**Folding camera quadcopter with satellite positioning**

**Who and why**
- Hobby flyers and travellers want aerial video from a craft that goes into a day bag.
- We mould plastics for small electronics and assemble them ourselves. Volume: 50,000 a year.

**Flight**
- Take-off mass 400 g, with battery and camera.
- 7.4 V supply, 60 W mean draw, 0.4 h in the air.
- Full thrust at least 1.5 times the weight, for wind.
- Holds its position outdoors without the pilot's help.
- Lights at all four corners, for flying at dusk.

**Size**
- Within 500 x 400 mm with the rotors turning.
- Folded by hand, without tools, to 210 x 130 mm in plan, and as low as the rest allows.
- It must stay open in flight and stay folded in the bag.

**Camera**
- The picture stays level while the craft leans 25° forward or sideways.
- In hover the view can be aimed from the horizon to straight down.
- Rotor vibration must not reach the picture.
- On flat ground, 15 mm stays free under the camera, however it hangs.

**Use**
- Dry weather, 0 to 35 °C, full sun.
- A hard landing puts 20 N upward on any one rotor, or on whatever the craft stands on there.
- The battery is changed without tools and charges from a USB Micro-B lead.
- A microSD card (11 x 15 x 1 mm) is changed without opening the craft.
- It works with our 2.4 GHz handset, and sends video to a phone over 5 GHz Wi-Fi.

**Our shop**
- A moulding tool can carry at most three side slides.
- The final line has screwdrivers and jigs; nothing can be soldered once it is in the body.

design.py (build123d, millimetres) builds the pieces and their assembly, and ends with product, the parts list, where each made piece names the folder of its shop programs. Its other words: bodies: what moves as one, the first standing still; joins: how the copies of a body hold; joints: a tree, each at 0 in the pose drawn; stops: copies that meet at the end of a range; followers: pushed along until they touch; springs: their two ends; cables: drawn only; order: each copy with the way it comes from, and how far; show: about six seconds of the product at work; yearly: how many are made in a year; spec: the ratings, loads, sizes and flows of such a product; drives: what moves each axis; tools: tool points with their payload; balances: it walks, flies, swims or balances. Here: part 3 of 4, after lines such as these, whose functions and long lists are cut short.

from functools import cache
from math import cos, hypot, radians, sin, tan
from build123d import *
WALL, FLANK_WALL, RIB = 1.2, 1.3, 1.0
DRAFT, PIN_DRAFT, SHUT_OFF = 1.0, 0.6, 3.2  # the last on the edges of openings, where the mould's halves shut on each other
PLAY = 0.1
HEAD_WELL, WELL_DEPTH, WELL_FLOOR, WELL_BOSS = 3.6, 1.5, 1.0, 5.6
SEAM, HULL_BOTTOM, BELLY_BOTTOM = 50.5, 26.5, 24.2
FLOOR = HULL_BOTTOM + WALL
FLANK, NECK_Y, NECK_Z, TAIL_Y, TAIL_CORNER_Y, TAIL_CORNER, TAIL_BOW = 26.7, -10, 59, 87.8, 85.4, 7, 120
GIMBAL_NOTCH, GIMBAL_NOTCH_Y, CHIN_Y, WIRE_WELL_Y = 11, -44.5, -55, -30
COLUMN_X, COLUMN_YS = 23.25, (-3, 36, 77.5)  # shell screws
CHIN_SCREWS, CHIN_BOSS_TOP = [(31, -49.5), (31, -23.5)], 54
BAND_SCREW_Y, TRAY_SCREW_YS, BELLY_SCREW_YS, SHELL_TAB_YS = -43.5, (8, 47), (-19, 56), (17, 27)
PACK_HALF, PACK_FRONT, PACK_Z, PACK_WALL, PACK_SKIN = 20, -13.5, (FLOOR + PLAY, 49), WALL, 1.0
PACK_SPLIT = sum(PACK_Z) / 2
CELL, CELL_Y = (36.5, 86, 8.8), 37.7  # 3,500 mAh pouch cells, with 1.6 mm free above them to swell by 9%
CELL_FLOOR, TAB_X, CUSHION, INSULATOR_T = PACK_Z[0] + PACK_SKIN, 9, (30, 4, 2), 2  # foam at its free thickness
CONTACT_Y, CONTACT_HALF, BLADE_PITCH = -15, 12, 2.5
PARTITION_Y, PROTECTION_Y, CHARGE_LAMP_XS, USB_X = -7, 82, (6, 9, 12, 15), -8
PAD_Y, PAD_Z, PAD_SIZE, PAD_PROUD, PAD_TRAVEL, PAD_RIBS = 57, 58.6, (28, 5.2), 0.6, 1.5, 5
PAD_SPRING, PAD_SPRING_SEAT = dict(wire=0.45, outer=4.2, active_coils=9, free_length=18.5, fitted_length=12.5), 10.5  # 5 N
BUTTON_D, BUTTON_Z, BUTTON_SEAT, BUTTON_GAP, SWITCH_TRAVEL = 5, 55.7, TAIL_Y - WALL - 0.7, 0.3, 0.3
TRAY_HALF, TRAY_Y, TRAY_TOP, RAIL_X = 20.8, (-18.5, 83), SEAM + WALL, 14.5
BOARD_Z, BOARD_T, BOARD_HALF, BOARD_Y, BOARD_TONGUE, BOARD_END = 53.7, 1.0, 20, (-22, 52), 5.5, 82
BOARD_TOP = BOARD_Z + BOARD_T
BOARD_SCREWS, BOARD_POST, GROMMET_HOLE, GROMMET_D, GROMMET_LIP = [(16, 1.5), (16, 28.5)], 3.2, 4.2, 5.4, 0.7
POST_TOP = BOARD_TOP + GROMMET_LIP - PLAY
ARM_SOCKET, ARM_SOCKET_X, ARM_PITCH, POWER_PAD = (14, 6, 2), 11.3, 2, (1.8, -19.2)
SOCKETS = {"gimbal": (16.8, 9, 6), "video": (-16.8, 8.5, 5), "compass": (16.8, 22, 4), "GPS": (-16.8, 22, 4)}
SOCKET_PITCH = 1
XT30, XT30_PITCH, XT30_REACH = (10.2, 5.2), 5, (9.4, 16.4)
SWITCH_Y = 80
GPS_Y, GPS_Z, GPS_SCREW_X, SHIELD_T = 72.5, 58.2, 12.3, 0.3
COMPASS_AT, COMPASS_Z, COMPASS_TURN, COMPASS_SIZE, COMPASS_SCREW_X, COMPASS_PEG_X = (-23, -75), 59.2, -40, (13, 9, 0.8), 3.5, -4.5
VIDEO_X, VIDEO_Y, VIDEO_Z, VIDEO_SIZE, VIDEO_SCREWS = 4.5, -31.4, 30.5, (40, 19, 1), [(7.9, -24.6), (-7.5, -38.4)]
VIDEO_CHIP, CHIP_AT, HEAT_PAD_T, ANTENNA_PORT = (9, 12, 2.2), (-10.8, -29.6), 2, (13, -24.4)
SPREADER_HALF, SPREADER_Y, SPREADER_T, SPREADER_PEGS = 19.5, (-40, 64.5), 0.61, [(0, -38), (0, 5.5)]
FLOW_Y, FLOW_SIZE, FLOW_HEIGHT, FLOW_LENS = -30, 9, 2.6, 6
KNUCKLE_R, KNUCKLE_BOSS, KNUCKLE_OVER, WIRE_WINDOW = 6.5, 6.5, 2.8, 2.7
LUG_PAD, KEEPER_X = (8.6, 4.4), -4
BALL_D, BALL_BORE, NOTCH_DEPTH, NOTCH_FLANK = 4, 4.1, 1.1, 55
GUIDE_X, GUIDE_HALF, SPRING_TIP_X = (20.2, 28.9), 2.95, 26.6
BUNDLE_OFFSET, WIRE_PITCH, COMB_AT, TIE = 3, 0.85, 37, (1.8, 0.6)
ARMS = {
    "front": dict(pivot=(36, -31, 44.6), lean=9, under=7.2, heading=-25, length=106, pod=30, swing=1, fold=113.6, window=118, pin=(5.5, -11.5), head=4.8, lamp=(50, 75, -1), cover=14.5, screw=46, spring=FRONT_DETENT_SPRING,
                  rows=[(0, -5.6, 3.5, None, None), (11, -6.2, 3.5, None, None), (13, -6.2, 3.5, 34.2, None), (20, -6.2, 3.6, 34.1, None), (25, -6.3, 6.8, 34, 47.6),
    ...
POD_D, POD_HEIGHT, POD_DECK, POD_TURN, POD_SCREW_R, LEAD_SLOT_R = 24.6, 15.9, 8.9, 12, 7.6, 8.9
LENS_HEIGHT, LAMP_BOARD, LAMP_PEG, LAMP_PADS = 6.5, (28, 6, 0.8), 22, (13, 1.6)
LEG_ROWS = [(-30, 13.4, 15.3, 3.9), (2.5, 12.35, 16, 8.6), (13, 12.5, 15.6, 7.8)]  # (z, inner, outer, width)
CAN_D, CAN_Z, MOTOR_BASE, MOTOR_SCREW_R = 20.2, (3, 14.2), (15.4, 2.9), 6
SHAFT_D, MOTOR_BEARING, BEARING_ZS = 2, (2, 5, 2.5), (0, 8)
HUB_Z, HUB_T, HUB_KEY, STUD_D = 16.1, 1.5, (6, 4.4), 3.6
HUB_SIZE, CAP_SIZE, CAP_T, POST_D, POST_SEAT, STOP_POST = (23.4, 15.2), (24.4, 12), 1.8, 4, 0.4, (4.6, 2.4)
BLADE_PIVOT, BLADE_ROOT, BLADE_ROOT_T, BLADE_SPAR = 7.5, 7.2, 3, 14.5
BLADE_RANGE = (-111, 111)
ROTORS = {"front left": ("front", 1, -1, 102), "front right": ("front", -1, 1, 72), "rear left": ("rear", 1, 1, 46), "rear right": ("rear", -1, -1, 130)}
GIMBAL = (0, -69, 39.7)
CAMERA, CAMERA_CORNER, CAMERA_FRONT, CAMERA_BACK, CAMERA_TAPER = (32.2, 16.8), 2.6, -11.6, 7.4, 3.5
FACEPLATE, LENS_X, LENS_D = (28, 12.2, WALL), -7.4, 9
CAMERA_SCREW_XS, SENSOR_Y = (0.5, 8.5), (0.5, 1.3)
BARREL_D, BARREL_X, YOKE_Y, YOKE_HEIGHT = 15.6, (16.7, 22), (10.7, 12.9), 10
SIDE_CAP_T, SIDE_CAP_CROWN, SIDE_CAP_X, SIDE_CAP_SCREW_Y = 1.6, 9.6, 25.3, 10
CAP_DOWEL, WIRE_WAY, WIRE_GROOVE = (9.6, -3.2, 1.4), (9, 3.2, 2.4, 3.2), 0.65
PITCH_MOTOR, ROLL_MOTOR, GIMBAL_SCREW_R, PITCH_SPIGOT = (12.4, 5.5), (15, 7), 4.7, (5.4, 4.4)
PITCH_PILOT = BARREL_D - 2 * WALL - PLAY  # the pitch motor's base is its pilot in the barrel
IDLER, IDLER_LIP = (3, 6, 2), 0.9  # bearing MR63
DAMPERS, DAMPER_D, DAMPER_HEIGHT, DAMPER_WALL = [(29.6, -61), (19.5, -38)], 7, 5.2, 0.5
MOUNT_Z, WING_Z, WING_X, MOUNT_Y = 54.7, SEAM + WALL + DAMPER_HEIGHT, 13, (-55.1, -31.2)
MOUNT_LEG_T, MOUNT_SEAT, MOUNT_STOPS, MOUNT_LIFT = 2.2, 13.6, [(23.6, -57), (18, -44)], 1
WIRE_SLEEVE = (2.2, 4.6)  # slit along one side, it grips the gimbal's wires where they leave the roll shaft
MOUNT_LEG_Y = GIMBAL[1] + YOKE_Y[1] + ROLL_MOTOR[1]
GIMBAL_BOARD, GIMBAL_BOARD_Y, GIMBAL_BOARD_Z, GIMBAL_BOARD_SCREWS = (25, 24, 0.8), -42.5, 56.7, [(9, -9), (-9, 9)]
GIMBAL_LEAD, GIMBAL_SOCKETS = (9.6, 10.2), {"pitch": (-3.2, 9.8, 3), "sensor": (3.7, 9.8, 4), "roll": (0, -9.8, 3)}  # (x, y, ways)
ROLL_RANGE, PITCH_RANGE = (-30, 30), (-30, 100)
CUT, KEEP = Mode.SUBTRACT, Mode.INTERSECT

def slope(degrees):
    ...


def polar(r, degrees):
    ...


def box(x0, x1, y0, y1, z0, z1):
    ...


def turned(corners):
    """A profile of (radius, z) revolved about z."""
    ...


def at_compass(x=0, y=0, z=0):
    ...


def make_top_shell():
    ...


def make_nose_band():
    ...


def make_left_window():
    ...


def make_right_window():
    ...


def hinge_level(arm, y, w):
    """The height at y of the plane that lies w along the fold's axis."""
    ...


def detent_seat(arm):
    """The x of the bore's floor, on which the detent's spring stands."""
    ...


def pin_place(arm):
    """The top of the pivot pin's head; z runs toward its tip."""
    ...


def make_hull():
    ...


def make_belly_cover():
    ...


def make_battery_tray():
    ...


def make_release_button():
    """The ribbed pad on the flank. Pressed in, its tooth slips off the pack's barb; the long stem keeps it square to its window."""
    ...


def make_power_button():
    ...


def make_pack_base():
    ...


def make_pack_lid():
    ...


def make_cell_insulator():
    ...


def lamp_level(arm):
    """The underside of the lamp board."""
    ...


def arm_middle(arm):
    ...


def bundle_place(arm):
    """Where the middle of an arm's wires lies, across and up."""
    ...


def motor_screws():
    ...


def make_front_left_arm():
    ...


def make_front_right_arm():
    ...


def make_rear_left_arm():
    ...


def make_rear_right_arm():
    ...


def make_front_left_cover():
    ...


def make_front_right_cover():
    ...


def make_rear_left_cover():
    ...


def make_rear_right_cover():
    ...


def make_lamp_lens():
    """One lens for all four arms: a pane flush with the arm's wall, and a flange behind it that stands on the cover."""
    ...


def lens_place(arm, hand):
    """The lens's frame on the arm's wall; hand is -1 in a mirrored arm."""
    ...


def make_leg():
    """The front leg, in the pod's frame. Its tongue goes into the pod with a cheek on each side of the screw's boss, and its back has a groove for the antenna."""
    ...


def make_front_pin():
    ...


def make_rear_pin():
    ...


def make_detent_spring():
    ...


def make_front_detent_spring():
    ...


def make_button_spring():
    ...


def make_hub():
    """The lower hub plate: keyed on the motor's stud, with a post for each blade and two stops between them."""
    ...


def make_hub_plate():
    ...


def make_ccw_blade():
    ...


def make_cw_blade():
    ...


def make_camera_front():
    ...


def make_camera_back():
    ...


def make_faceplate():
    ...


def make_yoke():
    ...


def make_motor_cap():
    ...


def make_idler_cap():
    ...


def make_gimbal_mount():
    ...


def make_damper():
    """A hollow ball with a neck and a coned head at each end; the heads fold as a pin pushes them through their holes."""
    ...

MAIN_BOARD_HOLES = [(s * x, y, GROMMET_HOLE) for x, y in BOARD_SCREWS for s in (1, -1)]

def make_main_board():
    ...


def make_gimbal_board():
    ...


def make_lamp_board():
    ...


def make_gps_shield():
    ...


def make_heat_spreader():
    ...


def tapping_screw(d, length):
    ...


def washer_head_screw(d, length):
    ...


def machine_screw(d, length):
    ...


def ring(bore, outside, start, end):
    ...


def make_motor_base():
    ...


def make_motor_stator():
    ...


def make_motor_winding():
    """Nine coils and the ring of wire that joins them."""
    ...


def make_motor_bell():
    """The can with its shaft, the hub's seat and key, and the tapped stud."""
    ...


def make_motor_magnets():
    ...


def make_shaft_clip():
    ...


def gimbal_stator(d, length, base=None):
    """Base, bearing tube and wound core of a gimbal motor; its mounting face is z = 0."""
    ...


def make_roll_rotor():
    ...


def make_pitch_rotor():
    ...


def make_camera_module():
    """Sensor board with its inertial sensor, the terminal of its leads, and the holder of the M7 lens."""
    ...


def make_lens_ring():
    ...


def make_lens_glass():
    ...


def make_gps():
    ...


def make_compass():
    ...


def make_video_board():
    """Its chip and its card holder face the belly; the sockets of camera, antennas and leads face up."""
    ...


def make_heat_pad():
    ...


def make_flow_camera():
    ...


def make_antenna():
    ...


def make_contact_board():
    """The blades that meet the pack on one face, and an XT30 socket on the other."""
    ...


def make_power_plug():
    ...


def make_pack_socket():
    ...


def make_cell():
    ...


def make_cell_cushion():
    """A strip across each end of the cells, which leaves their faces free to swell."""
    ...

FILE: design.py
def make_cable_tie():
    """Drawn tight round an arm's wires, which run along x; its head lies toward -y."""
    (width, band), bundle = TIE, (2 * WIRE_PITCH, 3 * WIRE_PITCH)
    with BuildPart() as tie:
        with BuildSketch(Plane.YZ):
            RectangleRounded(bundle[0] + 2 * band, bundle[1] + 2 * band, band + 0.3)
            with Locations((-bundle[0] / 2 - 1.4, 0)):
                Rectangle(2.4, 2.6)
            RectangleRounded(*bundle, 0.3, mode=CUT)
        extrude(amount=width / 2, both=True)
    return tie.part


def make_protection_board():
    y, z = PROTECTION_Y, PACK_SPLIT
    with BuildPart() as board:
        add([box(-18.4, 18.4, y, y + 1, z - 9.2, z + 9.2), box(USB_X - 3.75, USB_X + 3.75, y + 1, y + 5.1, z - 1.25, z + 1.25), box(-3, 3, y + 1, y + 2.6, z - 6, z + 5)])
        add([box(x - 0.6, x + 0.6, y + 1, y + 2.4, z - 0.5, z + 0.5) for x in CHARGE_LAMP_XS])
        # the mouth of a USB Micro-B receptacle, flush with the pack's tail
        add(box(USB_X - 3.45, USB_X + 3.45, y + 1.6, y + 5.1, z - 0.925, z + 0.925), mode=CUT)
    return board.part


def make_grommet():
    bore, neck, lip = BOARD_POST / 2, GROMMET_HOLE / 2, GROMMET_D / 2
    with BuildPart() as grommet:
        add(turned([(bore, -GROMMET_LIP), (lip, -GROMMET_LIP), (lip, 0), (neck, 0), (neck, BOARD_T), (lip, BOARD_T), (lip, BOARD_T + GROMMET_LIP), (bore, BOARD_T + GROMMET_LIP)]))
    return grommet.part


def signal_socket(ways):
    """JST SH, side entry; its mouth faces +x."""
    half = ways * SOCKET_PITCH / 2 + 0.2
    with BuildPart() as socket:
        add(box(-2.1, 2.1, -half - 0.8, half + 0.8, 0, 2.9))
        add([box(-1.1, 2.1, -half, half, 0.5, 2.4), *(box(-1.1, 2.1, s * half, s * (half + 0.4), 1.2, 1.9) for s in (1, -1))], mode=CUT)
    return socket.part


def signal_plug(ways):
    half = ways * SOCKET_PITCH / 2 + 0.2
    with BuildPart() as plug:
        add([box(-1.1, 2.1, -half - 0.01, half + 0.01, 0.49, 2.41), box(2.1, 3.4, -half - 0.4, half + 0.4, 0.3, 2.7)])
        add([box(-0.6, 2.1, s * (half - 0.02), s * (half + 0.35), 1.25, 1.85) for s in (1, -1)])
    return plug.part


def flat_socket(width, depth, height):
    """A low side-entry socket with a keyway in its roof; its mouth lies at y = 0 and faces +y."""
    with BuildPart() as socket:
        add(box(-width / 2, width / 2, -depth, 0, 0, height))
        add(flat_nose(width, depth, height), mode=CUT)
    return socket.part


def flat_nose(width, depth, height, gap=0):
    half = width / 2 - 0.8 + gap
    return box(-half, half, -0.6 * depth, 0, 0.3 - gap, height - 0.45 + gap).fuse(box(half - 1.2, half - 0.5, -0.6 * depth, 0, 0.5, height - 0.2))


def flat_plug(width, depth, height):
    with BuildPart() as plug:
        add([flat_nose(width, depth, height, 0.01), box(0.4 - width / 2, width / 2 - 0.4, 0, 1.2, 0.15, height)])
    return plug.part


def fine_socket(ways):
    """The size of a JST SUR socket."""
    return 0.8 * ways + 2.2, 2.7, 1.75


def make_ball():
    with BuildPart() as ball:
        Sphere(BALL_D / 2)
    return ball.part


def make_switch_body():
    with BuildPart() as switch:
        add(box(-2.3, 2.3, -1.7, 1.7, 0, 1.9))
        add(box(-0.95, 0.95, 1 - SWITCH_TRAVEL, 1.7, 0.45, 1.55), mode=CUT)
    return switch.part


def make_switch_stem():
    with BuildPart() as stem:
        add(box(-0.9, 0.9, 1, 2.8, 0.5, 1.5))
    return stem.part


# ---------------------------------------------------------------- where the pieces stand

DOWN, TO_LEFT, TO_RIGHT, TO_TAIL, TO_NOSE = Rot(180, 0, 0), Rot(0, 90, 0), Rot(0, -90, 0), Rot(-90, 0, 0), Rot(90, 0, 0)
SIDES = (1, -1)
CORNERS = [(ARMS[kind], side) for kind, side, *_ in ROTORS.values()]
AT_GIMBAL = Pos(GIMBAL)
CAP_Z = HUB_Z + HUB_T + BLADE_ROOT_T + 2 * PLAY


def sideways(side, x, y, z):
    """A place on one side, with +x pointing outward."""
    return Pos(side * x, y, z) * Rot(0, 0, 90 - side * 90)


def at_arm(arm, side, u=0, v=0, z=0):
    return sideways(side, *arm["pivot"][:2], 0) * Rot(0, 0, side * arm["heading"]) * Pos(u, side * v, z)

def at_pod(arm, side, x=0, y=0, z=0):
    return at_arm(arm, side, arm["length"], 0, arm["pod"]) * Rot(0, 0, side * POD_TURN) * Pos(x, side * y, z)


def at_rotor(name, z=0):
    kind, side, _, angle = ROTORS[name]
    return Pos(at_pod(ARMS[kind], side, z=POD_DECK + z).position) * Rot(0, 0, angle)


def at_blade(name, end):
    return at_rotor(name, HUB_Z + HUB_T + PLAY + BLADE_ROOT_T / 2) * Rot(0, 0, 180 * end) * Pos(BLADE_PIVOT, 0, 0)


def at_pin(arm, side):
    return Pos((side - 1) * arm["pivot"][0], 0, 0) * pin_place(arm)


def at_keeper(side):
    return at_pin(ARMS["rear"], side) * Pos(side * KEEPER_X, 0, 0) * DOWN


def at_detent(arm, side, x):
    return sideways(side, x, *arm["pivot"][1:]) * TO_LEFT


def at_lamp(arm, side, drop=0):
    return at_arm(arm, side, arm["screw"], arm_middle(arm), lamp_level(arm) - drop)


def at_socket(name):
    x, y, _ = SOCKETS[name]
    return sideways(-1 if x > 0 else 1, -abs(x), y, BOARD_TOP)


def at_arm_socket(arm, side):
    rear = arm["swing"] < 0
    return Pos(side * ARM_SOCKET_X, BOARD_Y[rear] + 0.4 * arm["swing"], BOARD_TOP) * Rot(0, 0, 180 * (not rear))


def at_gimbal_socket(x, y, _):
    return Pos(x, GIMBAL_BOARD_Y + y, GIMBAL_BOARD_Z + GIMBAL_BOARD[2]) * Rot(0, 0, 180 * (y < 0)) * Pos(0, 1.35, 0)


# the ball lies on both flanks of its notch, and in the mouth of its spring
BALL_X = ARMS["front"]["pivot"][0] - KNUCKLE_R + NOTCH_DEPTH - BALL_D / 2 / sin(radians(NOTCH_FLANK)) - 0.05

if __name__ == "__main__":
    screw, long_screw, stub_screw = (tapping_screw(1.7, length) for length in (6, 8, 4))
    blade_screw, cap_screw, board_screw = tapping_screw(2, 6), tapping_screw(1.4, 5), washer_head_screw(1.7, 4)
    motor_screw, hub_screw, pitch_screw, roll_screw = (machine_screw(*size) for size in ((2, 4), (2, 6), (1.6, 3), (1.6, 4)))
    base, stator, winding, bell, magnets, clip = make_motor_base(), make_motor_stator(), make_motor_winding(), make_motor_bell(), make_motor_magnets(), make_shaft_clip()
    bearing = ring(*MOTOR_BEARING[:2], 0, MOTOR_BEARING[2])
    hub, hub_plate, cw_blade, ccw_blade = make_hub(), make_hub_plate(), make_cw_blade(), make_ccw_blade()
    lens, lamp_board, leg, antenna, front_pin, rear_pin = make_lamp_lens(), make_lamp_board(), make_leg(), make_antenna(), make_front_pin(), make_rear_pin()
    ball, detent_spring, release_button, button_spring = make_ball(), make_detent_spring(), make_release_button(), make_button_spring()
    front_detent_spring, damper, cell, grommet = make_front_detent_spring(), make_damper(), make_cell(), make_grommet()
    sockets, plugs = ({name: part(ways) for name, (*_, ways) in SOCKETS.items()} for part in (signal_socket, signal_plug))
    front, rear, tie, cushion = ARMS["front"], ARMS["rear"], make_cable_tie(), make_cell_cushion()
    arm_socket, arm_plug, motor_socket, motor_plug = (part(*size) for size in (ARM_SOCKET, fine_socket(3)) for part in (flat_socket, flat_plug))
    at_idler = AT_GIMBAL * Pos(IDLER_LIP - CAMERA[0] / 2, 0, 0) * TO_LEFT
    at_roll, at_pitch = Pos(0, MOUNT_LEG_Y, GIMBAL[2]) * TO_NOSE, AT_GIMBAL * Pos(BARREL_X[1], 0, 0) * TO_RIGHT
    at_lens = AT_GIMBAL * Pos(LENS_X, CAMERA_FRONT + 2.4, 0) * TO_NOSE

    assembly = Compound(children=[
        Location() * make_hull(),  # Hull-1
        Location() * make_top_shell(),  # Top shell-1
        Location() * make_nose_band(),  # Nose band-1
        Location() * make_left_window(),  # Left window-1
        Location() * make_right_window(),  # Right window-1
        Location() * make_belly_cover(),  # Belly cover-1
        Location() * make_battery_tray(),  # Battery tray-1
        *[Pos(s * COLUMN_X, y, SEAM - WALL) * DOWN * screw for y in COLUMN_YS for s in SIDES],  # Shell screw
        *[Pos(s * x, y, CHIN_BOSS_TOP - WELL_FLOOR) * DOWN * screw for x, y in CHIN_SCREWS for s in SIDES],  # Shell screw
        *[Pos(s * COLUMN_X, y, TRAY_TOP) * screw for y in (*TRAY_SCREW_YS, BAND_SCREW_Y) for s in SIDES],  # Deck screw
        *[Pos(s * (COLUMN_X - 0.6), y, BELLY_BOTTOM) * DOWN * screw for y in BELLY_SCREW_YS for s in SIDES],  # Belly screw
        *[sideways(s, 0, PAD_Y, PAD_Z) * release_button for s in SIDES],  # Release button
        *[sideways(s, PAD_SPRING_SEAT, PAD_Y, PAD_Z) * TO_LEFT * button_spring for s in SIDES],  # Button spring
        Pos(0, 0, BUTTON_Z) * make_power_button(),  # Power button-1

        Location() * make_pack_base(),  # Pack base-1
        Location() * make_pack_lid(),  # Pack lid-1
        *[Pos(0, CELL_Y, CELL_FLOOR + k * CELL[2]) * cell for k in range(2)],  # Cell
        *[Pos(0, CELL_Y + s * (CELL[1] - CUSHION[1]) / 2, CELL_FLOOR + 2 * CELL[2]) * cushion for s in SIDES],  # Cell cushion
        Pos(0, PROTECTION_Y, PACK_SPLIT) * TO_NOSE * make_cell_insulator(),  # Cell insulator-1
        Location() * make_protection_board(),  # Protection board-1
        Location() * make_pack_socket(),  # Pack socket-1
        Location() * make_contact_board(),  # Contact board-1
        Location() * make_power_plug(),  # Power plug-1

        Pos(0, 0, BOARD_Z) * make_main_board(),  # Main board-1
        *[Pos(x, y, BOARD_Z) * grommet for x, y, _ in MAIN_BOARD_HOLES],  # Grommet
        *[Pos(x, y, POST_TOP) * board_screw for x, y, _ in MAIN_BOARD_HOLES],  # Board screw
        *[at_arm_socket(*c) * arm_socket for c in CORNERS],  # Arm socket
        *[at_arm_socket(*c) * arm_plug for c in CORNERS],  # Arm plug
        *[at_socket(name) * sockets["GPS"] for name in ("compass", "GPS")],  # Socket
        *[at_socket(name) * plugs["GPS"] for name in ("compass", "GPS")],  # Plug
        at_socket("gimbal") * sockets["gimbal"],  # Gimbal socket-1
        at_socket("gimbal") * plugs["gimbal"],  # Gimbal plug-1
        at_socket("video") * sockets["video"],  # Video socket-1
        at_socket("video") * plugs["video"],  # Video plug-1
        Pos(0, SWITCH_Y, BOARD_TOP) * make_switch_body(),  # Power switch-1
        Pos(0, SWITCH_Y, BOARD_TOP) * make_switch_stem(),  # Switch stem-1
        Pos(0, 0, HULL_BOTTOM - SPREADER_T) * make_heat_spreader(),  # Heat spreader-1
        Pos(*CHIP_AT, HULL_BOTTOM) * make_heat_pad(),  # Heat pad-1
        Pos(0, 0, VIDEO_Z) * make_video_board(),  # Video board-1
        *[Pos(x, y, VIDEO_Z + VIDEO_SIZE[2]) * stub_screw for x, y in VIDEO_SCREWS],  # Video screw
        Pos(0, FLOW_Y, FLOOR) * make_flow_camera(),  # Flow camera-1
        Pos(0, GPS_Y, GPS_Z) * make_gps(),  # GPS module-1
        Pos(0, GPS_Y, GPS_Z - SHIELD_T) * make_gps_shield(),  # GPS shield-1
        at_compass() * make_compass(),  # Compass-1
        *[Pos(s * GPS_SCREW_X, GPS_Y, GPS_Z - SHIELD_T) * DOWN * screw for s in SIDES],  # GPS screw
        at_compass(COMPASS_SCREW_X) * DOWN * stub_screw,  # Compass screw-1

        at_arm(front, 1) * make_front_left_arm(),  # Front left arm-1
        at_arm(front, -1) * make_front_right_arm(),  # Front right arm-1
        at_arm(rear, 1) * make_rear_left_arm(),  # Rear left arm-1
        at_arm(rear, -1) * make_rear_right_arm(),  # Rear right arm-1
        at_arm(front, 1) * make_front_left_cover(),  # Front left cover-1
        at_arm(front, -1) * make_front_right_cover(),  # Front right cover-1
        at_arm(rear, 1) * make_rear_left_cover(),  # Rear left cover-1
        at_arm(rear, -1) * make_rear_right_cover(),  # Rear right cover-1
        *[at_lamp(*c, WELL_FLOOR) * DOWN * long_screw for c in CORNERS],  # Cover screw
        *[at_pod(*c, POD_SCREW_R, 0, WELL_DEPTH) * DOWN * screw for c in CORNERS],  # Pod screw
        *[at_arm(*c) * lens_place(*c) * lens for c in CORNERS],  # Lamp lens
        *[at_lamp(*c) * lamp_board for c in CORNERS],  # Lamp board
        *[at_arm(arm, s, COMB_AT + TIE[0] / 2, *bundle_place(arm)) * Rot(0, 0, 90 + 90 * s * arm["swing"]) * tie for arm, s in CORNERS],  # Cable tie
        *[at_pod(front, s) * leg for s in SIDES],  # Leg
        *[at_pod(front, s, LEG_ROWS[1][1] + 0.7, 0, -0.5) * Rot(0, -PIN_DRAFT, 0) * antenna for s in SIDES],  # Antenna
        *[at_pin(front, s) * front_pin for s in SIDES],  # Front pin
        *[at_pin(rear, s) * rear_pin for s in SIDES],  # Rear pin
        *[at_keeper(s) * stub_screw for s in SIDES],  # Keeper screw
        *[at_detent(*c, BALL_X) * ball for c in CORNERS],  # Detent ball
        *[at_detent(front, s, detent_seat(front)) * front_detent_spring for s in SIDES],  # Front detent spring
        *[at_detent(rear, s, detent_seat(rear)) * detent_spring for s in SIDES],  # Detent spring

        *[at_pod(*c, z=POD_DECK) * base for c in CORNERS],  # Motor base
        *[at_pod(*c, z=POD_DECK) * stator for c in CORNERS],  # Motor stator
        *[at_pod(*c, z=POD_DECK) * winding for c in CORNERS],  # Motor winding
        *[at_pod(*c, z=POD_DECK + z) * bearing for c in CORNERS for z in BEARING_ZS],  # Motor bearing
        *[at_rotor(name) * bell for name in ROTORS],  # Motor bell
        *[at_rotor(name) * magnets for name in ROTORS],  # Motor magnets
        *[at_rotor(name) * clip for name in ROTORS],  # Shaft clip
        *[at_pod(*c, x, y, POD_DECK - WALL) * DOWN * motor_screw for c in CORNERS for x, y in motor_screws()],  # Motor screw
        *[at_rotor(name, HUB_Z) * hub for name in ROTORS],  # Hub
        *[at_rotor(name, CAP_Z) * hub_plate for name in ROTORS],  # Hub plate
        *[at_blade(name, end) * cw_blade for name in ROTORS if ROTORS[name][2] < 0 for end in (0, 1)],  # CW blade
        *[at_blade(name, end) * ccw_blade for name in ROTORS if ROTORS[name][2] > 0 for end in (0, 1)],  # CCW blade
        *[at_rotor(name, CAP_Z + CAP_T - 0.3) * Pos(s * BLADE_PIVOT, 0, 0) * blade_screw for name in ROTORS for s in SIDES],  # Blade screw
        *[at_rotor(name, CAP_Z + CAP_T) * hub_screw for name in ROTORS],  # Hub screw

        Location() * make_gimbal_mount(),  # Gimbal mount-1
        *[Pos(s * x, y, WING_Z - DAMPER_HEIGHT / 2) * damper for x, y in DAMPERS for s in SIDES],  # Damper
        Pos(0, GIMBAL_BOARD_Y, GIMBAL_BOARD_Z) * make_gimbal_board(),  # Gimbal board-1
        *[Pos(x, GIMBAL_BOARD_Y + y, GIMBAL_BOARD_Z + GIMBAL_BOARD[2]) * screw for x, y in GIMBAL_BOARD_SCREWS],  # Gimbal board screw
        *[at_gimbal_socket(*GIMBAL_SOCKETS[axis]) * motor_socket for axis in ("pitch", "roll")],  # Motor socket
        *[at_gimbal_socket(*GIMBAL_SOCKETS[axis]) * motor_plug for axis in ("pitch", "roll")],  # Motor plug
        at_gimbal_socket(*GIMBAL_SOCKETS["sensor"]) * flat_socket(*fine_socket(4)),  # Sensor socket-1
        at_gimbal_socket(*GIMBAL_SOCKETS["sensor"]) * flat_plug(*fine_socket(4)),  # Sensor plug-1
        at_roll * gimbal_stator(*ROLL_MOTOR),  # Roll stator-1
        at_roll * make_roll_rotor(),  # Roll rotor-1
        at_roll * ring(WIRE_SLEEVE[0], WIRE_SLEEVE[1] - 0.04, -MOUNT_LEG_T, -0.3),  # Wire sleeve-1
        *[at_roll * Pos(s * GIMBAL_SCREW_R, 0, -MOUNT_LEG_T) * DOWN * roll_screw for s in SIDES],  # Roll screw
        *[AT_GIMBAL * Pos(s * GIMBAL_SCREW_R, YOKE_Y[0], 0) * TO_NOSE * roll_screw for s in SIDES],  # Yoke screw
        AT_GIMBAL * make_yoke(),  # Yoke-1
        AT_GIMBAL * make_motor_cap(),  # Motor cap-1
        AT_GIMBAL * make_idler_cap(),  # Idler cap-1
        *[AT_GIMBAL * sideways(s, BARREL_X[1] + SIDE_CAP_T - 0.6, SIDE_CAP_SCREW_Y, 0) * TO_LEFT * cap_screw for s in SIDES],  # Cap screw
        at_pitch * gimbal_stator(*PITCH_MOTOR, PITCH_PILOT),  # Pitch stator-1
        at_pitch * make_pitch_rotor(),  # Pitch rotor-1
        *[at_pitch * Pos(s * GIMBAL_SCREW_R, 0, -WALL) * DOWN * pitch_screw for s in SIDES],  # Pitch screw
        at_idler * ring(IDLER[0], 4.2, 0, IDLER[2]),  # Idler inner ring-1
        at_idler * ring(4.3, IDLER[1], 0, IDLER[2]),  # Idler outer ring-1
        AT_GIMBAL * make_camera_front(),  # Camera front-1
        AT_GIMBAL * make_camera_back(),  # Camera back-1
        AT_GIMBAL * Pos(0, CAMERA_FRONT + FACEPLATE[2], 0) * TO_NOSE * make_faceplate(),  # Faceplate-1
        AT_GIMBAL * make_camera_module(),  # Camera module-1
        at_lens * make_lens_ring(),  # Lens ring-1
        at_lens * make_lens_glass(),  # Lens glass-1
        *[AT_GIMBAL * Pos(x, SENSOR_Y[1] + WALL, 0) * TO_TAIL * screw for x in CAMERA_SCREW_XS],  # Camera screw
    ])


# ---------------------------------------------------------------- the product

GREY, DARK, BLACK, STEEL = "#8b8d90 plastic", "#707275 plastic", "#2b2c2e plastic", "zinc steel"
ROTOR_MOTOR = "brushless outrunner motor 1506, 1600 rpm/V, 0.5 ohm, 7.4 V 5 A"
ROLL_UNIT, PITCH_UNIT = "brushless gimbal motor 15 x 7, hollow shaft, 7.4 V 0.5 A", "brushless gimbal motor 13 x 5.5, hollow shaft, 7.4 V 0.4 A"
CAMERA_UNIT, SWITCH_UNIT = "camera module with M7 lens, inertial sensor and micro-coax leads, 3.3 V", "tactile switch, side push, 12 V 50 mA"


def made(material, finish, *names):
    return {name: {"folder": name.lower().replace(" ", "_"), "material": material, "finish": finish} for name in names}


def bought(name, finish, material, grams, **more):
    return {"bought": name, "finish": finish, "material": material, "grams": grams, **more}


def screws(size, *names):
    return {name: {"bought": size, "finish": STEEL} for name in names}


def tapped(d, pitch, places, start, end):
    return [{"male": False, "d": d, "pitch": pitch, "from": [x, y, start], "to": [x, y, end]} for x, y in places]


def copies(piece, first, last=None):
    return [f"{piece}-{n}" for n in range(first, (last or first) + 1)]


def one(*names):
    return [f"{name}-1" for name in names]


def xyz(place):
    return [round(v, 3) for v in (place.position if isinstance(place, Location) else place)]


GIMBAL_HOLES = [(s * GIMBAL_SCREW_R, 0) for s in SIDES]
pieces = {
    # the outer ABS pieces are of a UV-stabilised grade
    **made("ABS", GREY, "Hull", "Top shell", "Nose band", "Belly cover", "Release button", "Camera front", "Camera back"),
    **made("ABS", DARK, "Battery tray", "Power button", *(f"{name.capitalize()} cover" for name in ROTORS)),
    **made("PA6-GF30", DARK, *(f"{name.capitalize()} arm" for name in ROTORS), "Leg"),
    **made("PC-ABS", DARK, "Gimbal mount"),
    **made("foam", "black rubber", "Cell insulator"),
    **made("PC-ABS", GREY, "Yoke", "Motor cap", "Idler cap"),
    **made("PC-ABS V0", GREY, "Pack base", "Pack lid"),
    **made("PC", "#c9cccf plastic", "Left window", "Right window"),
    **made("PC", "#7c7e82 plastic", "Lamp lens"),
    **made("PA6-GF30", "#7c7e82 plastic", "CW blade", "CCW blade"),
    **made("PC", "#3c3d40 plastic", "Faceplate"),
    **made("PA6-GF30", "#55575a plastic", "Hub", "Hub plate"),
    **made("silicone", "black rubber", "Damper"),
    **made("cold-heading steel C10C", "nickel", "Front pin", "Rear pin"),
    **made("spring steel", "steel", "Front detent spring", "Detent spring", "Button spring"),
    **made("aluminium 5052-H32", "aluminium", "GPS shield"),
    **made("aluminium 1050-H14", "aluminium", "Heat spreader"),
    **made("FR4", "green plastic", "Main board", "Gimbal board", "Lamp board"),
    **screws("TAPPING 1.7x6", "Shell screw", "Deck screw", "Belly screw", "GPS screw", "Pod screw", "Camera screw", "Gimbal board screw"),
    **screws("TAPPING 1.7x8", "Cover screw"), **screws("TAPPING 1.7x4", "Video screw", "Compass screw", "Keeper screw"),
    **screws("TAPPING 2x6", "Blade screw"), **screws("TAPPING 1.4x5", "Cap screw"),
    "Board screw": bought("washer-head tapping screw 1.7 x 4", STEEL, "steel", 0.17, threads=[{"male": True, "d": 1.7, "pitch": -0.765, "from": [0, 0, 0], "to": [0, 0, -4]}]),
    "Detent ball": {"bought": f"BALL {BALL_D}", "finish": "chrome"},
    # the machine screws have a locking patch on their threads
    **screws("ISO7045 M2x4", "Motor screw"), **screws("ISO7045 M2x6", "Hub screw"), **screws("ISO7045 M1.6x3", "Pitch screw"), **screws("ISO7045 M1.6x4", "Roll screw", "Yoke screw"),
    "Motor base": bought(ROTOR_MOTOR, "aluminium", "aluminium", 1.5, threads=tapped(2, 0.4, motor_screws(), 0, MOTOR_BASE[1])),
    "Motor stator": bought(ROTOR_MOTOR, "blackened steel", "electrical steel", 3.7),
    "Motor winding": bought(ROTOR_MOTOR, "copper", "copper", 2.8),
    "Motor bearing": bought(ROTOR_MOTOR, "steel", "steel", 0.2),
    "Motor bell": bought(ROTOR_MOTOR, "aluminium", "steel", 5.2, threads=tapped(2, 0.4, [(0, 0)], CAP_Z, CAP_Z - 5.5)),
    "Motor magnets": bought(ROTOR_MOTOR, "nickel", "neodymium", 3.4),
    "Shaft clip": bought(ROTOR_MOTOR, "blackened steel", "steel", 0.03),
    "Roll stator": bought(ROLL_UNIT, "blackened steel", "steel", 2.6, threads=tapped(1.6, 0.35, GIMBAL_HOLES, 0, 1.9)),
    "Roll rotor": bought(ROLL_UNIT, "aluminium", "steel", 2.6, threads=tapped(1.6, 0.35, GIMBAL_HOLES, ROLL_MOTOR[1], ROLL_MOTOR[1] - 1.95)),
    "Pitch stator": bought(PITCH_UNIT, "blackened steel", "steel", 1.6, threads=tapped(1.6, 0.35, GIMBAL_HOLES, 0, 1.9)),
    "Pitch rotor": bought(PITCH_UNIT, "aluminium", "steel", 1.7),
    "Idler inner ring": bought("ball bearing MR63, 3 x 6 x 2", "steel", "steel", 0.1),
    "Idler outer ring": bought("ball bearing MR63, 3 x 6 x 2", "steel", "steel", 0.1),
    "Camera module": bought(CAMERA_UNIT, BLACK, "FR4", 2),
    "Lens ring": bought(CAMERA_UNIT, "chrome", "aluminium", 0.4),
    "Lens glass": bought(CAMERA_UNIT, "#22262c plastic", "glass", 0.1),
    "Cell": bought("lithium polymer pouch cell 3.7 V 3500 mAh 10C", "aluminium", "lithium polymer", 62),
    "Cell cushion": bought("self-adhesive foam tape 4 x 2", "black rubber", "foam", 0.02),
    "Cable tie": bought("cable tie 1.8 mm, cut short", "white plastic", "PA6", 0.02),
    "Protection board": bought("2S protection and USB charging board with over-current cut-off, thermistor and charge lamps, 25 A", "green plastic", "FR4", 3),
    "Pack socket": bought("battery socket, five blades, 2.5 mm pitch, 25 A", BLACK, "PA6", 1.5),
    "Contact board": bought("battery plug on its board, five blades, 2.5 mm pitch, 25 A, with XT30 socket", "brass", "FR4", 3.2),
    "Power plug": bought("XT30 plug, 30 A peak", "#e0b020 plastic", "PA6", 0.8),
    "Heat pad": bought("thermal pad 2 mm, 6 W/mK", "#7f93a8 rubber", "silicone", 0.6),
    "Arm socket": bought("wire-to-board socket, five ways, 2 mm pitch, side entry, keyed, 5 A", BLACK, "PA6", 0.3),
    "Arm plug": bought("wire-to-board plug, five ways, 2 mm pitch, keyed, 5 A", BLACK, "PA6", 0.15),
    "Motor socket": bought("JST SUR SM03B-SURS-TF socket", "white plastic", "PA6", 0.03),
    "Motor plug": bought("JST SUR 03SUR-32S plug", "#e8e0c8 plastic", "PA6", 0.02),
    "Sensor socket": bought("JST SUR SM04B-SURS-TF socket", "white plastic", "PA6", 0.03),
    "Sensor plug": bought("JST SUR 04SUR-32S plug", "#e8e0c8 plastic", "PA6", 0.02),
    "Video board": bought("5 GHz Wi-Fi video module with card slot and temperature sensor, 5 V 2 W", "#1f4f8a plastic", "FR4", 4.5),
    "Flow camera": bought("optical flow camera module 3.3 V", BLACK, "ABS", 0.6),
    "GPS module": bought("GPS receiver with 18 x 18 x 4 patch antenna, 3.3 V", "#c9b28f plastic", "ceramic", 8),
    "Compass": bought("three-axis compass module 3.3 V", "#1f4f8a plastic", "FR4", 0.3),
    "Antenna": bought("5 GHz strip antenna with coaxial lead, self-adhesive", BLACK, "FR4", 0.1),
    "Socket": bought("JST SH SM04B-SRSS-TB socket", "white plastic", "PA6", 0.1),
    "Plug": bought("JST SH SHR-04V plug", "#e8e0c8 plastic", "PBT", 0.05),
    "Video socket": bought("JST SH SM05B-SRSS-TB socket", "white plastic", "PA6", 0.11),
    "Video plug": bought("JST SH SHR-05V plug", "#e8e0c8 plastic", "PBT", 0.06),
    "Gimbal socket": bought("JST SH SM06B-SRSS-TB socket", "white plastic", "PA6", 0.13),
    "Gimbal plug": bought("JST SH SHR-06V plug", "#e8e0c8 plastic", "PBT", 0.07),
    "Wire sleeve": bought("NBR rubber sleeve 2.2 x 4.6, slit, cut to length", "black rubber", "rubber", 0.03),
    "Grommet": bought("grommet for a 4.2 mm hole", "#2a62b8 rubber", "silicone", 0.03),
    "Power switch": bought(SWITCH_UNIT, "steel", "PA6", 0.05),
    "Switch stem": bought(SWITCH_UNIT, BLACK, "PA6", 0.01),
}

PACK = one("Pack base", "Pack lid", "Protection board", "Pack socket", "Cell insulator") + copies("Cell", 1, 2) + copies("Cell cushion", 1, 2)
CAMERA_PIECES = one("Camera module", "Lens ring", "Lens glass")
CONNECTORS = [(f"{socket}-{n}", f"{plug}-{n}", f"{board} board-1") for socket, plug, board, count in (
    ("Socket", "Plug", "Main", 2), ("Gimbal socket", "Gimbal plug", "Main", 1), ("Video socket", "Video plug", "Main", 1), ("Arm socket", "Arm plug", "Main", 4),
    ("Motor socket", "Motor plug", "Gimbal", 2), ("Sensor socket", "Sensor plug", "Gimbal", 1)) for n in range(1, count + 1)]
bodies = {
    "frame": one("Hull"),
    "pack": PACK,
    "left release": copies("Release button", 1),
    "right release": copies("Release button", 2),
    "power button": one("Power button"),
    "switch stem": one("Switch stem"),
    "yoke": one("Yoke", "Roll rotor", "Motor cap", "Idler cap", "Pitch stator", "Idler inner ring") + copies("Yoke screw", 1, 2) + copies("Cap screw", 1, 2) + copies("Pitch screw", 1, 2),
    "camera": one("Camera front", "Camera back", "Faceplate", "Pitch rotor", "Idler outer ring") + CAMERA_PIECES + copies("Camera screw", 1, 2),
}
# The pack's weld is ultrasonic. Pads and antennas are self-adhesive; the idler's ring and the pitch rotor's flatted spigot get a drop of adhesive.
joins = [
    ["Left window-1", "Nose band-1", "glue"], ["Right window-1", "Nose band-1", "glue"], ["Flow camera-1", "Hull-1", "glue"],
    ["Pack lid-1", "Pack base-1", "weld"], ["Cell-1", "Pack base-1", "glue"], ["Cell-2", "Cell-1", "glue"], ["Cell insulator-1", "Protection board-1", "glue"],
    ["Power switch-1", "Main board-1", "solder"], ["Faceplate-1", "Camera front-1", "glue"], ["Wire sleeve-1", "Gimbal mount-1", "glue"],
    ["Idler inner ring-1", "Idler cap-1", "glue"], ["Pitch rotor-1", "Camera front-1", "glue"],
    *([f"Cell cushion-{n}", "Cell-2", "glue"] for n in (1, 2)), ["Heat pad-1", "Video board-1", "glue"], ["Power plug-1", "Contact board-1", "press"],
    *([socket, board, "solder"] for socket, _, board in CONNECTORS), *([plug, socket, "press"] for socket, plug, _ in CONNECTORS), ["Lens glass-1", "Lens ring-1", "glue"], ["Lens ring-1", "Camera module-1", "glue"],
    *([f"Damper-{n}", piece, "snap"] for n in range(1, 5) for piece in one("Gimbal mount", "Nose band")),
    *([f"Antenna-{n}", f"Leg-{n}", "glue"] for n in (1, 2)), *([f"{end} pin-{n}", "Hull-1", "press"] for end in ("Front", "Rear") for n in (1, 2)),
]
joints = [
    {"name": "roll", "type": "hinge", "on": "frame", "moves": "yoke", "at": GIMBAL, "axis": [0, 1, 0], "range": ROLL_RANGE},
    {"name": "pitch", "type": "hinge", "on": "yoke", "moves": "camera", "at": GIMBAL, "axis": [1, 0, 0], "range": PITCH_RANGE},
    {"name": "power", "type": "slide", "on": "frame", "moves": "power button", "at": [0, TAIL_Y, BUTTON_Z], "axis": [0, -1, 0], "range": [0, BUTTON_GAP + SWITCH_TRAVEL], "holds_by": "hand"},
    {"name": "switch", "type": "slide", "on": "frame", "moves": "switch stem", "at": [0, SWITCH_Y, BUTTON_Z], "axis": [0, -1, 0], "range": [0, SWITCH_TRAVEL], "holds_by": ["Switch stem-1", "Power switch-1"]},
    {"name": "battery", "type": "slide", "on": "frame", "moves": "pack", "at": [0, TAIL_Y, PACK_SPLIT], "axis": [0, 1, 0], "range": [0, 104], "comes_out": True,
     "after": {"left release": PAD_TRAVEL, "right release": PAD_TRAVEL}, "holds_by": ["Release button-1", "Pack lid-1"]},
]
stops = [{"joint": "power", "at": 0, "between": ["Power button-1", "Top shell-1"]}, {"joint": "switch", "at": SWITCH_TRAVEL, "between": ["Switch stem-1", "Power switch-1"]}, {"joint": "battery", "at": 0, "between": ["Pack base-1", "Hull-1"]}]
followers = [{"joint": "switch", "between": ["Switch stem-1", "Power button-1"], "toward": -1}]
springs, sub_assemblies, hinge_steps, propeller_steps = [], [], [], []
# Direct drives. A rotor motor gives 6 mN m an ampere, 28 mN m at the 5 A to which its controller limits it. Its propeller takes 13 mN m in hover at 6,450 rpm, and 22 mN m at 8,500 rpm.
# The gimbal has no encoders: it steps to its stops at start-up, and then compares the camera's inertial sensor with the main board's.
# Its motors' peak torques are at their full currents; the rated ones take about 0.6 W, which the closed barrels can shed.
drives = [
    {"joint": "roll", "by": ["Roll stator-1", "Roll rotor-1"], "rated": 0.0024, "peak": 0.006, "speed": 120},
    {"joint": "pitch", "by": ["Pitch stator-1", "Pitch rotor-1"], "rated": 0.0016, "peak": 0.0036, "speed": 120},
]


def put(names, way=None, travel=30):
    return {"put": names, **({"from": xyz(way), "travel": travel} if way else {})}


ABOVE, BELOW, LEFT, RIGHT, BEHIND, AHEAD = (0, 0, 1), (0, 0, -1), (1, 0, 0), (-1, 0, 0), (0, 1, 0), (0, -1, 0)

for n, (side, name) in enumerate(zip(SIDES, ("left release", "right release")), 1):
    joints.append({"name": name, "type": "slide", "on": "frame", "moves": name, "at": [side * FLANK, PAD_Y, PAD_Z], "axis": [-side, 0, 0], "range": [0, PAD_TRAVEL]})
    stops += [{"joint": name, "at": 0, "between": [f"Release button-{n}", "Top shell-1"]}, {"joint": name, "at": PAD_TRAVEL, "between": [f"Release button-{n}", "Battery tray-1"]}]
    springs.append({"copy": f"Button spring-{n}", "from": ["frame", [side * PAD_SPRING_SEAT, PAD_Y, PAD_Z]], "to": [name, [side * (PAD_SPRING_SEAT + PAD_SPRING["fitted_length"]), PAD_Y, PAD_Z]]})

# Rotor and blade angles that lay the blades along their arm, for the left side
STOWED = {"front": (0, 92, -88), "rear": (0, 83, -97)}


def stowed(name):
    kind, side, _, angle = ROTORS[name]
    turn, first, second = STOWED[kind]
    across = (90 - side * 90 + side * (ARMS[kind]["heading"] + 90 + turn) - angle) % 360
    swings = [side * first, side * second]
    if 90 < across <= 270:
        across, swings = across - 180, swings[::-1]
    return {f"{name} rotor": round((across + 180) % 360 - 180, 1), f"{name} blade 1": swings[0], f"{name} blade 2": swings[1]}

for n, (name, (kind, side, sense, _)) in enumerate(ROTORS.items(), 1):
    arm, title, pair = ARMS[kind], name.capitalize(), 2 - n % 2
    limb, rotor, fold, detent = f"{name} arm", f"{name} rotor", f"{name} fold", f"{name} detent"
    (x, y, z), axis = arm["pivot"], Vector(0, -sin(radians(arm["lean"])), cos(radians(arm["lean"])))
    fixed = [f"Motor base-{n}", f"Motor stator-{n}", f"Motor winding-{n}", *copies("Motor bearing", 2 * n - 1, 2 * n)]
    turning, motor_screw_names = [f"Motor bell-{n}", f"Motor magnets-{n}", f"Shaft clip-{n}"], copies("Motor screw", 4 * n - 3, 4 * n)
    legs = [f"Leg-{n}", f"Antenna-{n}"] * (kind == "front")
    first = 1 if kind == "front" else 3
    blades = copies("CCW blade" if sense > 0 else "CW blade", first, first + 1)
    blade_screw_names = copies("Blade screw", 2 * n - 1, 2 * n)
    spring_name = f"Front detent spring-{pair}" if kind == "front" else f"Detent spring-{pair}"
    bodies[limb] = one(f"{title} arm", f"{title} cover") + [f"{piece}-{n}" for piece in ("Lamp lens", "Lamp board", "Cable tie", "Cover screw", "Pod screw")] + fixed + motor_screw_names + legs
    bodies[rotor] = turning + [f"Hub-{n}", f"Hub plate-{n}", f"Hub screw-{n}"] + blade_screw_names
    bodies[detent] = [f"Detent ball-{n}"]
    before = stowed(name)
    if kind == "front":
        behind = name.replace("front", "rear")
        before = {**stowed(behind), **before, f"{behind} fold": ARMS["rear"]["fold"]}
    joints += [
        {"name": fold, "type": "hinge", "on": "frame", "moves": limb, "at": [side * x, y, z], "axis": xyz(axis * side * arm["swing"]), "range": [0, arm["fold"]],
         "after": before, "lifted": True, "holds_by": [f"Detent ball-{n}", f"{title} arm-1"]},
        {"name": detent, "type": "slide", "on": "frame", "moves": detent, "at": [side * FLANK, y, z], "axis": [-side, 0, 0], "range": [0, 1.1]},
        {"name": rotor, "type": "hinge", "on": limb, "moves": rotor, "at": xyz(at_rotor(name)), "axis": ABOVE},
    ]
    stops += [{"joint": fold, "at": end, "between": one(f"{title} arm", other)} for end, other in ((0, "Hull"), (arm["fold"], "Top shell" if kind == "front" else "Hull"))]
    followers.append({"joint": detent, "between": [f"Detent ball-{n}", f"{title} arm-1"], "toward": -1})
    springs.append({"copy": spring_name, "from": ["frame", xyz((side * detent_seat(arm), y, z))], "to": [detent, [side * SPRING_TIP_X, y, z]]})
    drives.append({"joint": rotor, "by": [f"Motor stator-{n}", f"Motor bell-{n}"], "rated": 0.013, "peak": 0.028, "speed": 51000})
    for end, blade in enumerate(blades):
        bodies[f"{name} blade {end + 1}"] = [blade]
        joints.append({"name": f"{name} blade {end + 1}", "type": "hinge", "on": rotor, "moves": f"{name} blade {end + 1}", "at": xyz(at_blade(name, end)), "axis": ABOVE,
                       "range": sorted(sense * limit for limit in BLADE_RANGE)})
        stops += [{"joint": f"{name} blade {end + 1}", "at": sense * limit, "between": [blade, f"Hub-{n}"]} for limit in BLADE_RANGE]
    if legs:
        sub_assemblies.append({"group": f"{name} leg", "steps": [put(legs[:1]), put(legs[1:], at_pod(arm, side, -1).position - at_pod(arm, side).position, 10)]})
    sub_assemblies.append({"group": limb, "steps": [
        put(one(f"{title} arm")), put(fixed + turning, ABOVE), put(motor_screw_names, BELOW), put([f"Lamp lens-{n}"], BELOW), put([f"Lamp board-{n}"], BELOW), put([f"Cable tie-{n}"], BELOW),
        *([put([f"@{name} leg"], BELOW)] if legs else []), put(one(f"{title} cover"), BELOW, 50), put([f"Cover screw-{n}", f"Pod screw-{n}"], BELOW)]})
    hinge_steps += [put([spring_name], (side, 0, 0)), put([f"Detent ball-{n}"], (side, 0, 0)), put([f"@{limb}"], (side, 0, 0), 40)]
    hinge_steps += [put([f"Front pin-{pair}"], axis)] if kind == "front" else [put([f"Rear pin-{pair}"], -axis), put([f"Keeper screw-{pair}"], -axis)]
    propeller_steps += [put([f"Hub-{n}"], ABOVE), put(blades, ABOVE), put([f"Hub plate-{n}"], ABOVE), put(blade_screw_names + [f"Hub screw-{n}"], ABOVE)]

order = [
    *sub_assemblies,
    {"group": "camera", "steps": [put(one("Camera front")), put(one("Faceplate"), AHEAD), put(CAMERA_PIECES, BEHIND), put(one("Idler inner ring", "Idler outer ring"), BEHIND),
                                  put(one("Camera back"), BEHIND), put(copies("Camera screw", 1, 2), BEHIND)]},
    {"group": "pitch drive", "steps": [put(one("Motor cap")), put(one("Pitch stator", "Pitch rotor"), RIGHT), put(copies("Pitch screw", 1, 2), LEFT)]},
    # sockets and switch are reflowed with the boards' other parts, and the leads of the gimbal and battery plugs are soldered on at the bench
    {"group": "gimbal board", "steps": [put(one("Gimbal board")), put(copies("Motor socket", 1, 2) + one("Sensor socket"), ABOVE)]},
    {"group": "gimbal", "steps": [
        put(one("Yoke")), put(one("Roll stator", "Roll rotor"), BEHIND), put(copies("Yoke screw", 1, 2), AHEAD), put(["@camera"], AHEAD), put(["@pitch drive"], LEFT), put(one("Idler cap"), RIGHT),
        put(copies("Cap screw", 1), LEFT), put(copies("Cap screw", 2), RIGHT), put(one("Gimbal mount"), BEHIND), put(one("Wire sleeve"), BEHIND), put(copies("Roll screw", 1, 2), BEHIND),
        put(["@gimbal board"], ABOVE), put(copies("Gimbal board screw", 1, 2), ABOVE), put(one("Motor plug", "Sensor plug"), BEHIND, 10), put(copies("Motor plug", 2), AHEAD, 10)]},
    {"group": "nose", "steps": [put(one("Nose band")), put(one("Left window", "Right window"), AHEAD), put(copies("Damper", 1, 4), ABOVE)]},
    {"group": "flight board", "steps": [put(one("Main board")), put(one("Gimbal socket", "Video socket") + copies("Socket", 1, 2) + copies("Arm socket", 1, 4), ABOVE),
                                        put(one("Power switch", "Switch stem"), ABOVE), put(copies("Grommet", 1, 4), ABOVE)]},
    *({"group": f"{name} button", "steps": [put(copies("Release button", n)), put(copies("Button spring", n), way)]} for n, name, way in ((1, "left", RIGHT), (2, "right", LEFT))),
    {"group": "roof", "steps": [
        put(one("Top shell")), {"put": one("Power button"), "path": [[0, -3, 0], [0, 0, -20]]}, put(one("GPS module"), BELOW), put(one("GPS shield"), BELOW), put(copies("GPS screw", 1, 2), BELOW),
        put(one("Compass"), BELOW), put(one("Compass screw"), BELOW),
        *({"put": [f"@{name} button"], "path": [[-3.3 * side, 0, 0], [0, 0, -20]]} for name, side in (("left", 1), ("right", -1)))]},
    {"group": "belly", "steps": [put(one("Belly cover")), put(one("Heat spreader"), ABOVE)]},
    {"group": "protection", "steps": [put(one("Protection board")), put(one("Cell insulator"), AHEAD)]},
    {"group": "pack", "steps": [put(one("Pack base")), put(["@protection"], ABOVE), put(one("Pack socket"), ABOVE), put(copies("Cell", 1), ABOVE), put(copies("Cell", 2), ABOVE),
                                put(copies("Cell cushion", 1, 2), ABOVE), put(one("Pack lid"), ABOVE)]},
    put(one("Hull")), put(one("Flow camera"), ABOVE, 40),
    # the video board goes in card end first, under the left detent's block, and swings down on to its bosses
    {"put": one("Video board"), "turn": {"at": [VIDEO_X + VIDEO_SIZE[0] / 2, VIDEO_Y, VIDEO_Z + VIDEO_SIZE[2]], "axis": BEHIND, "angle": 30}, "path": [[-8, 0, 8], [0, 0, 25]]},
    put(copies("Video screw", 1, 2), ABOVE), put(one("Contact board"), ABOVE, 40),
    # each arm's crimped contacts are fed through its duct and then snapped into their plug; grease holds the detent's ball until the arm is in
    *hinge_steps,
    put(one("Battery tray"), ABOVE), put(["@nose"], ABOVE), put(copies("Deck screw", 1, 6), ABOVE), put(["@flight board"], ABOVE), put(copies("Board screw", 1, 4), ABOVE),
    {"put": one("Power plug"), "path": [[0, -6.5, 0], [0, 0, 30]]},
    *({"put": copies("Arm plug", n), "path": [[0, -3.7 * arm["swing"], 0], [0, 0, 20]]} for n, (arm, _) in enumerate(CORNERS, 1)),
    put(["@gimbal"], ABOVE, 50),
    *({"put": [plug], "path": [[-3.3 if x > 0 else 3.3, 0, 0], [0, 0, 20]]} for plug, (x, *_) in zip(one("Gimbal plug", "Video plug") + copies("Plug", 1, 2), SOCKETS.values())),
    put(["@roof"], ABOVE), put(copies("Shell screw", 1, 10), BELOW, 50), put(one("Heat pad"), BELOW), put(["@belly"], BELOW), put(copies("Belly screw", 1, 4), BELOW),
    *propeller_steps,
    {**put(["@pack"], BEHIND, 110), "aside": {"Release button-1": [-PAD_TRAVEL, 0, 0], "Release button-2": [PAD_TRAVEL, 0, 0]}},
]


def lead(d, colour, stations, radius=None):
    """A cable along stations (body, point), bent round each corner."""
    points, through = [Vector(p.position if isinstance(p, Location) else p) for _, p in stations], []
    ways = [(b - a).normalized() for a, b in zip(points, points[1:])]
    for k, (body, _) in enumerate(stations):
        into, out = ways[max(k - 1, 0)], ways[min(k, len(ways) - 1)]
        reach = (radius or 3.4 * d) * slope(into.get_angle(out) / 2)
        marks = [(points[k] - into * reach, into), (points[k] + out * reach, out)] if reach > 0.1 else [(points[k], into + out)]
        through += [[body, xyz(p), xyz(way.normalized())] for p, way in marks]
    return {"d": d, "finish": f"{colour} rubber", "through": through}


def on(body, *points):
    return [(body, p) for p in points]


def arm_lead(name, column, tier, end):
    """Stations from inside the hull, through the duct, round the pivot and along the arm up to end; six wires lie two wide and three high."""
    kind, side, *_ = ROTORS[name]
    arm, limb = ARMS[kind], f"{name} arm"
    (x, y, _), s, r = arm["pivot"], -arm["swing"], 3.75 + WIRE_PITCH * column
    level = lambda y: hinge_level(arm, y, 0.62 + 0.8 * tier - arm["under"])
    duct = y + s * (3.5 + WIRE_PITCH * column)
    rise = (side * (GUIDE_X[0] + 1.95 + 0.8 * tier), duct, level(duct))

    def in_knuckle(u, v):
        p = at_arm(arm, side, u, v).position
        return p.X, p.Y, level(p.Y)

    neck = sum(arm["rows"][0][1:3]) / 2 + s * (1.3 + WIRE_PITCH * column)
    top = bundle_place(arm)[1] + WIRE_PITCH * (tier - 1)
    beside = bundle_place(arm)[0] + s * WIRE_PITCH * (column - 0.5)
    stations = on("frame", rise, (side * (x - 3), duct, level(duct)))
    stations += on(limb, in_knuckle(*polar(r + 0.25, s * (90 + abs(arm["heading"]) / -2))), in_knuckle(*polar(r + 0.25, s * 45)), in_knuckle(5.6, neck))
    stations += on(limb, in_knuckle(9.5, neck), Pos(0, 0, 1.6) * Pos(in_knuckle(14, neck)), Pos(0, 0, 1.7) * Pos(in_knuckle(20, neck)), at_arm(arm, side, 34, beside, top), at_arm(arm, side, end, beside, top))
    return rise, stations, beside


def service_loop(name, rise, pin):
    """Stations from a pin of an arm's plug, through a loose loop, to the duct. The fold winds 10 mm of wire round the pivot; each loop has 15 mm or more to give."""
    kind, side, *_ = ROTORS[name]
    x, z, lane = ARM_SOCKET_X + ARM_PITCH * (pin - 2), BOARD_TOP + ARM_SOCKET[2] / 2, 0.85 * pin
    if kind == "rear":
        deck = TRAY_TOP + 0.5 + 0.4 * (4 - pin)
        stations = [(x, BOARD_Y[1] + 0.8, z), (x, PAD_Y + 4, z), (7.3 + lane, PAD_Y + 12, deck), (7.3 + lane, TRAY_Y[1] + 1 - lane, deck), (20 - lane, TRAY_Y[1] + 1 - lane, deck), (20 - lane, rise[1], deck)]
        return on("frame", *((side * u, v, w) for u, v, w in stations), (rise[0], rise[1], deck))
    low = VIDEO_Z + 3.6
    stations = [(x, BOARD_Y[0] - 0.8, z), (x, BOARD_Y[0] - 4.6, z), (x, BOARD_Y[0] - 4.6, SEAM - 3), (7.3 + lane, BOARD_Y[0] - 4.6, low), (7.3 + lane, rise[1] - 5.5 + lane, low), (16.5, rise[1], rise[2])]
    return on("frame", *((side * u, v, w) for u, v, w in stations))


# Supply rails and what they feed:
#   VBAT, 7.4 V from the pack through its protection board, the blade contacts and the XT30 plug, 8 A mean and 22 A peak, on two 16 AWG leads. It feeds
#     the main board's four three-phase transistor bridges, each with three 26 AWG wires from its arm plug to its rotor motor (sensorless, no brake);
#     each controller reads a shunt through an amplifier and holds its motor to 5 A, so that all four stay under the pack's 25 A cut-off;
#     and the gimbal board by the six-way gimbal plug (1 A), whose two drivers reach the roll and pitch motors by a plug and three fine wires each.
#     A four-wire lead with a plug joins the camera's inertial sensor to the gimbal board.
#   5V, 0.4 A from the main board's second converter, behind a resettable fuse: the video board by the five-way video plug.
#     With the rotors at rest, the processor stops this converter when the video board reports 55 °C and has closed its recording, or when it falls silent; it starts it again with the rotors.
#     The video board feeds the camera by 21 micro-coax cores of 0.2 mm, and the flow camera by a flex.
#   3V3, 0.3 A from the main board's first converter: processor, speed controllers, inertial sensor, barometer, radio and its amplifier, and the four-way GPS and compass plugs.
#   Lamps: 7.4 V, 20 mA an arm, switched by one transistor, on a pair of 32 AWG wires in the arm plug.
#   The power button starts the 3V3 converter, which the processor then holds on; the gimbal and video plugs are live only with it.
#   A stop by button or handset ends the throttle pulses, and the bridges switch off.
cables = []
VIDEO_TOP = VIDEO_Z + VIDEO_SIZE[2]
for name, (kind, side, *_) in ROTORS.items():
    arm, limb = ARMS[kind], f"{name} arm"
    for tier, colour in enumerate(("black", "yellow", "red")):
        rise, stations, beside = arm_lead(name, 1, tier, arm["length"] - 32)
        across = -arm["swing"] * (tier - 1)
        to_motor = [at_pod(arm, side, u, across + v, z) for u, v, z in ((-17, 3, 4.8), (-LEAD_SLOT_R, 0, 4.4), (-LEAD_SLOT_R, 0, POD_DECK + 1.7), (-5, 0, POD_DECK + 1.7))]
        cables.append(lead(0.8, colour, service_loop(name, rise, 2 * tier) + stations + on(limb, *to_motor), 2.5))
    for tier, colour in enumerate(("blue", "white")):
        rise, stations, beside = arm_lead(name, 0, tier, arm["screw"] + 2)
        pad = [at_lamp(arm, side) * Pos(LAMP_PADS[0] - back, side * arm["swing"] * (2 * tier - 1) * LAMP_PADS[1], LAMP_BOARD[2] + 0.3) for back in (4, 0)]
        cables.append(lead(0.6, colour, service_loop(name, rise, 2 * tier + 1) + stations + on(limb, *pad)))
    if kind == "front":
        rise, stations, beside = arm_lead(name, 0, 2, arm["length"] - 32)
        (x, y), top = ANTENNA_PORT, SEAM - 2.5
        to_port = on("frame", (side * x, y, VIDEO_TOP + 1.3), (side * (x + 4), y, top), (side * (x + 2), rise[1], top), (side * (x + 2), rise[1], rise[2]))
        to_leg = [at_pod(arm, side, *p) for p in ((-17, 0.8, 4.2), (-7, -2.5, 3.2), (2, -4, 2.05), (8.6, -3.6, 2.05), (LEG_ROWS[1][1] + 0.3, -1, 2.05), (LEG_ROWS[1][1] - 0.1, -0.6, -0.9))]
        cables.append(lead(0.8, "grey", to_port + stations + on(limb, *to_leg), 2.5))
for side, colour in zip(SIDES, ("red", "black")):
    x, back, turn = side * XT30_PITCH / 2, CONTACT_Y - 1.2 - XT30_REACH[1], 6.3
    cables.append(lead(2, colour, on("frame", (x, back, PACK_SPLIT), (x, back - turn - 0.3, PACK_SPLIT), (x, back - turn - 0.3, PACK_SPLIT + 2 * turn + 0.2), (x, WIRE_WELL_Y + 1, PACK_SPLIT + 2 * turn + 0.2),
                                     (side * POWER_PAD[0], POWER_PAD[1] - 1, BOARD_Z - 1)), turn))
    strap = side * (CELL[0] / 2 + 0.22)
    cables.append(lead(0.4, colour, on("pack", (strap, PROTECTION_Y, PACK_SPLIT), (strap, CELL_Y, PACK_SPLIT), (strap, PACK_FRONT + 7.4, PACK_SPLIT),
                                       (strap - side * 3, PACK_FRONT + 4.5, PACK_SPLIT), (side * 8, PACK_FRONT + 4.5, PACK_SPLIT))))
    for z in (CELL_FLOOR + CELL[2] / 2, CELL_FLOOR + 1.5 * CELL[2]):
        cables.append(lead(0.2, colour, on("pack", (side * TAB_X, CELL_Y + CELL[1] / 2, z), (side * TAB_X, PROTECTION_Y, z))))

PLUG_X, PLUG_Z, OVER_BOARD = SOCKETS["gimbal"][0] - 3.4, BOARD_TOP + 1.5, BOARD_TOP + 4.6
GIMBAL_BOARD_TOP = GIMBAL_BOARD_Z + GIMBAL_BOARD[2]
gimbal_y, video_y, compass_y, gps_y = (y for _, y, _ in SOCKETS.values())
_, PITCH_Y, ROLL_Z = GIMBAL
GROOVE_X, BEHIND_LEG, VIDEO_LOOP_X = BARREL_X[1] + WIRE_GROOVE / 2, MOUNT_LEG_Y + MOUNT_LEG_T + 2.4, -20
# The gimbal's strands as (diameter, place across the cap's groove, place in the roll shaft): three of seven micro-coax cores each, the sensor's lead and the pitch motor's three wires
STRANDS = {"video": [(0.6, -0.9, (0, -0.65)), (0.6, -0.3, (0.6, -0.2)), (0.6, 0.3, (-0.6, -0.2))], "sensor": [(0.5, 0.85, (0.35, 0.5))],
           "pitch": [(0.2, 1.2, (-0.45, 0.45)), (0.2, 1.4, (-0.25, 0.45)), (0.2, 1.6, (-0.35, 0.62))]}


def through_yoke(across, place):
    """Stations from the motor cap's groove, along the yoke and out through the roll shaft."""
    (y, z, *_), (u, v) = WIRE_WAY, place
    y, z = PITCH_Y + y + 0.4, ROLL_Z + z + across - 0.2
    stations = on("yoke", (GROOVE_X, y - 2.4, z - 0.3), (GROOVE_X, y, z), (12, y + 0.4, z), (5, y, z), (u, y - 0.3, ROLL_Z + v), (u, PITCH_Y + YOKE_Y[1] + 2, ROLL_Z + v))
    return stations + on("frame", (u, MOUNT_LEG_Y + MOUNT_LEG_T, ROLL_Z + v))
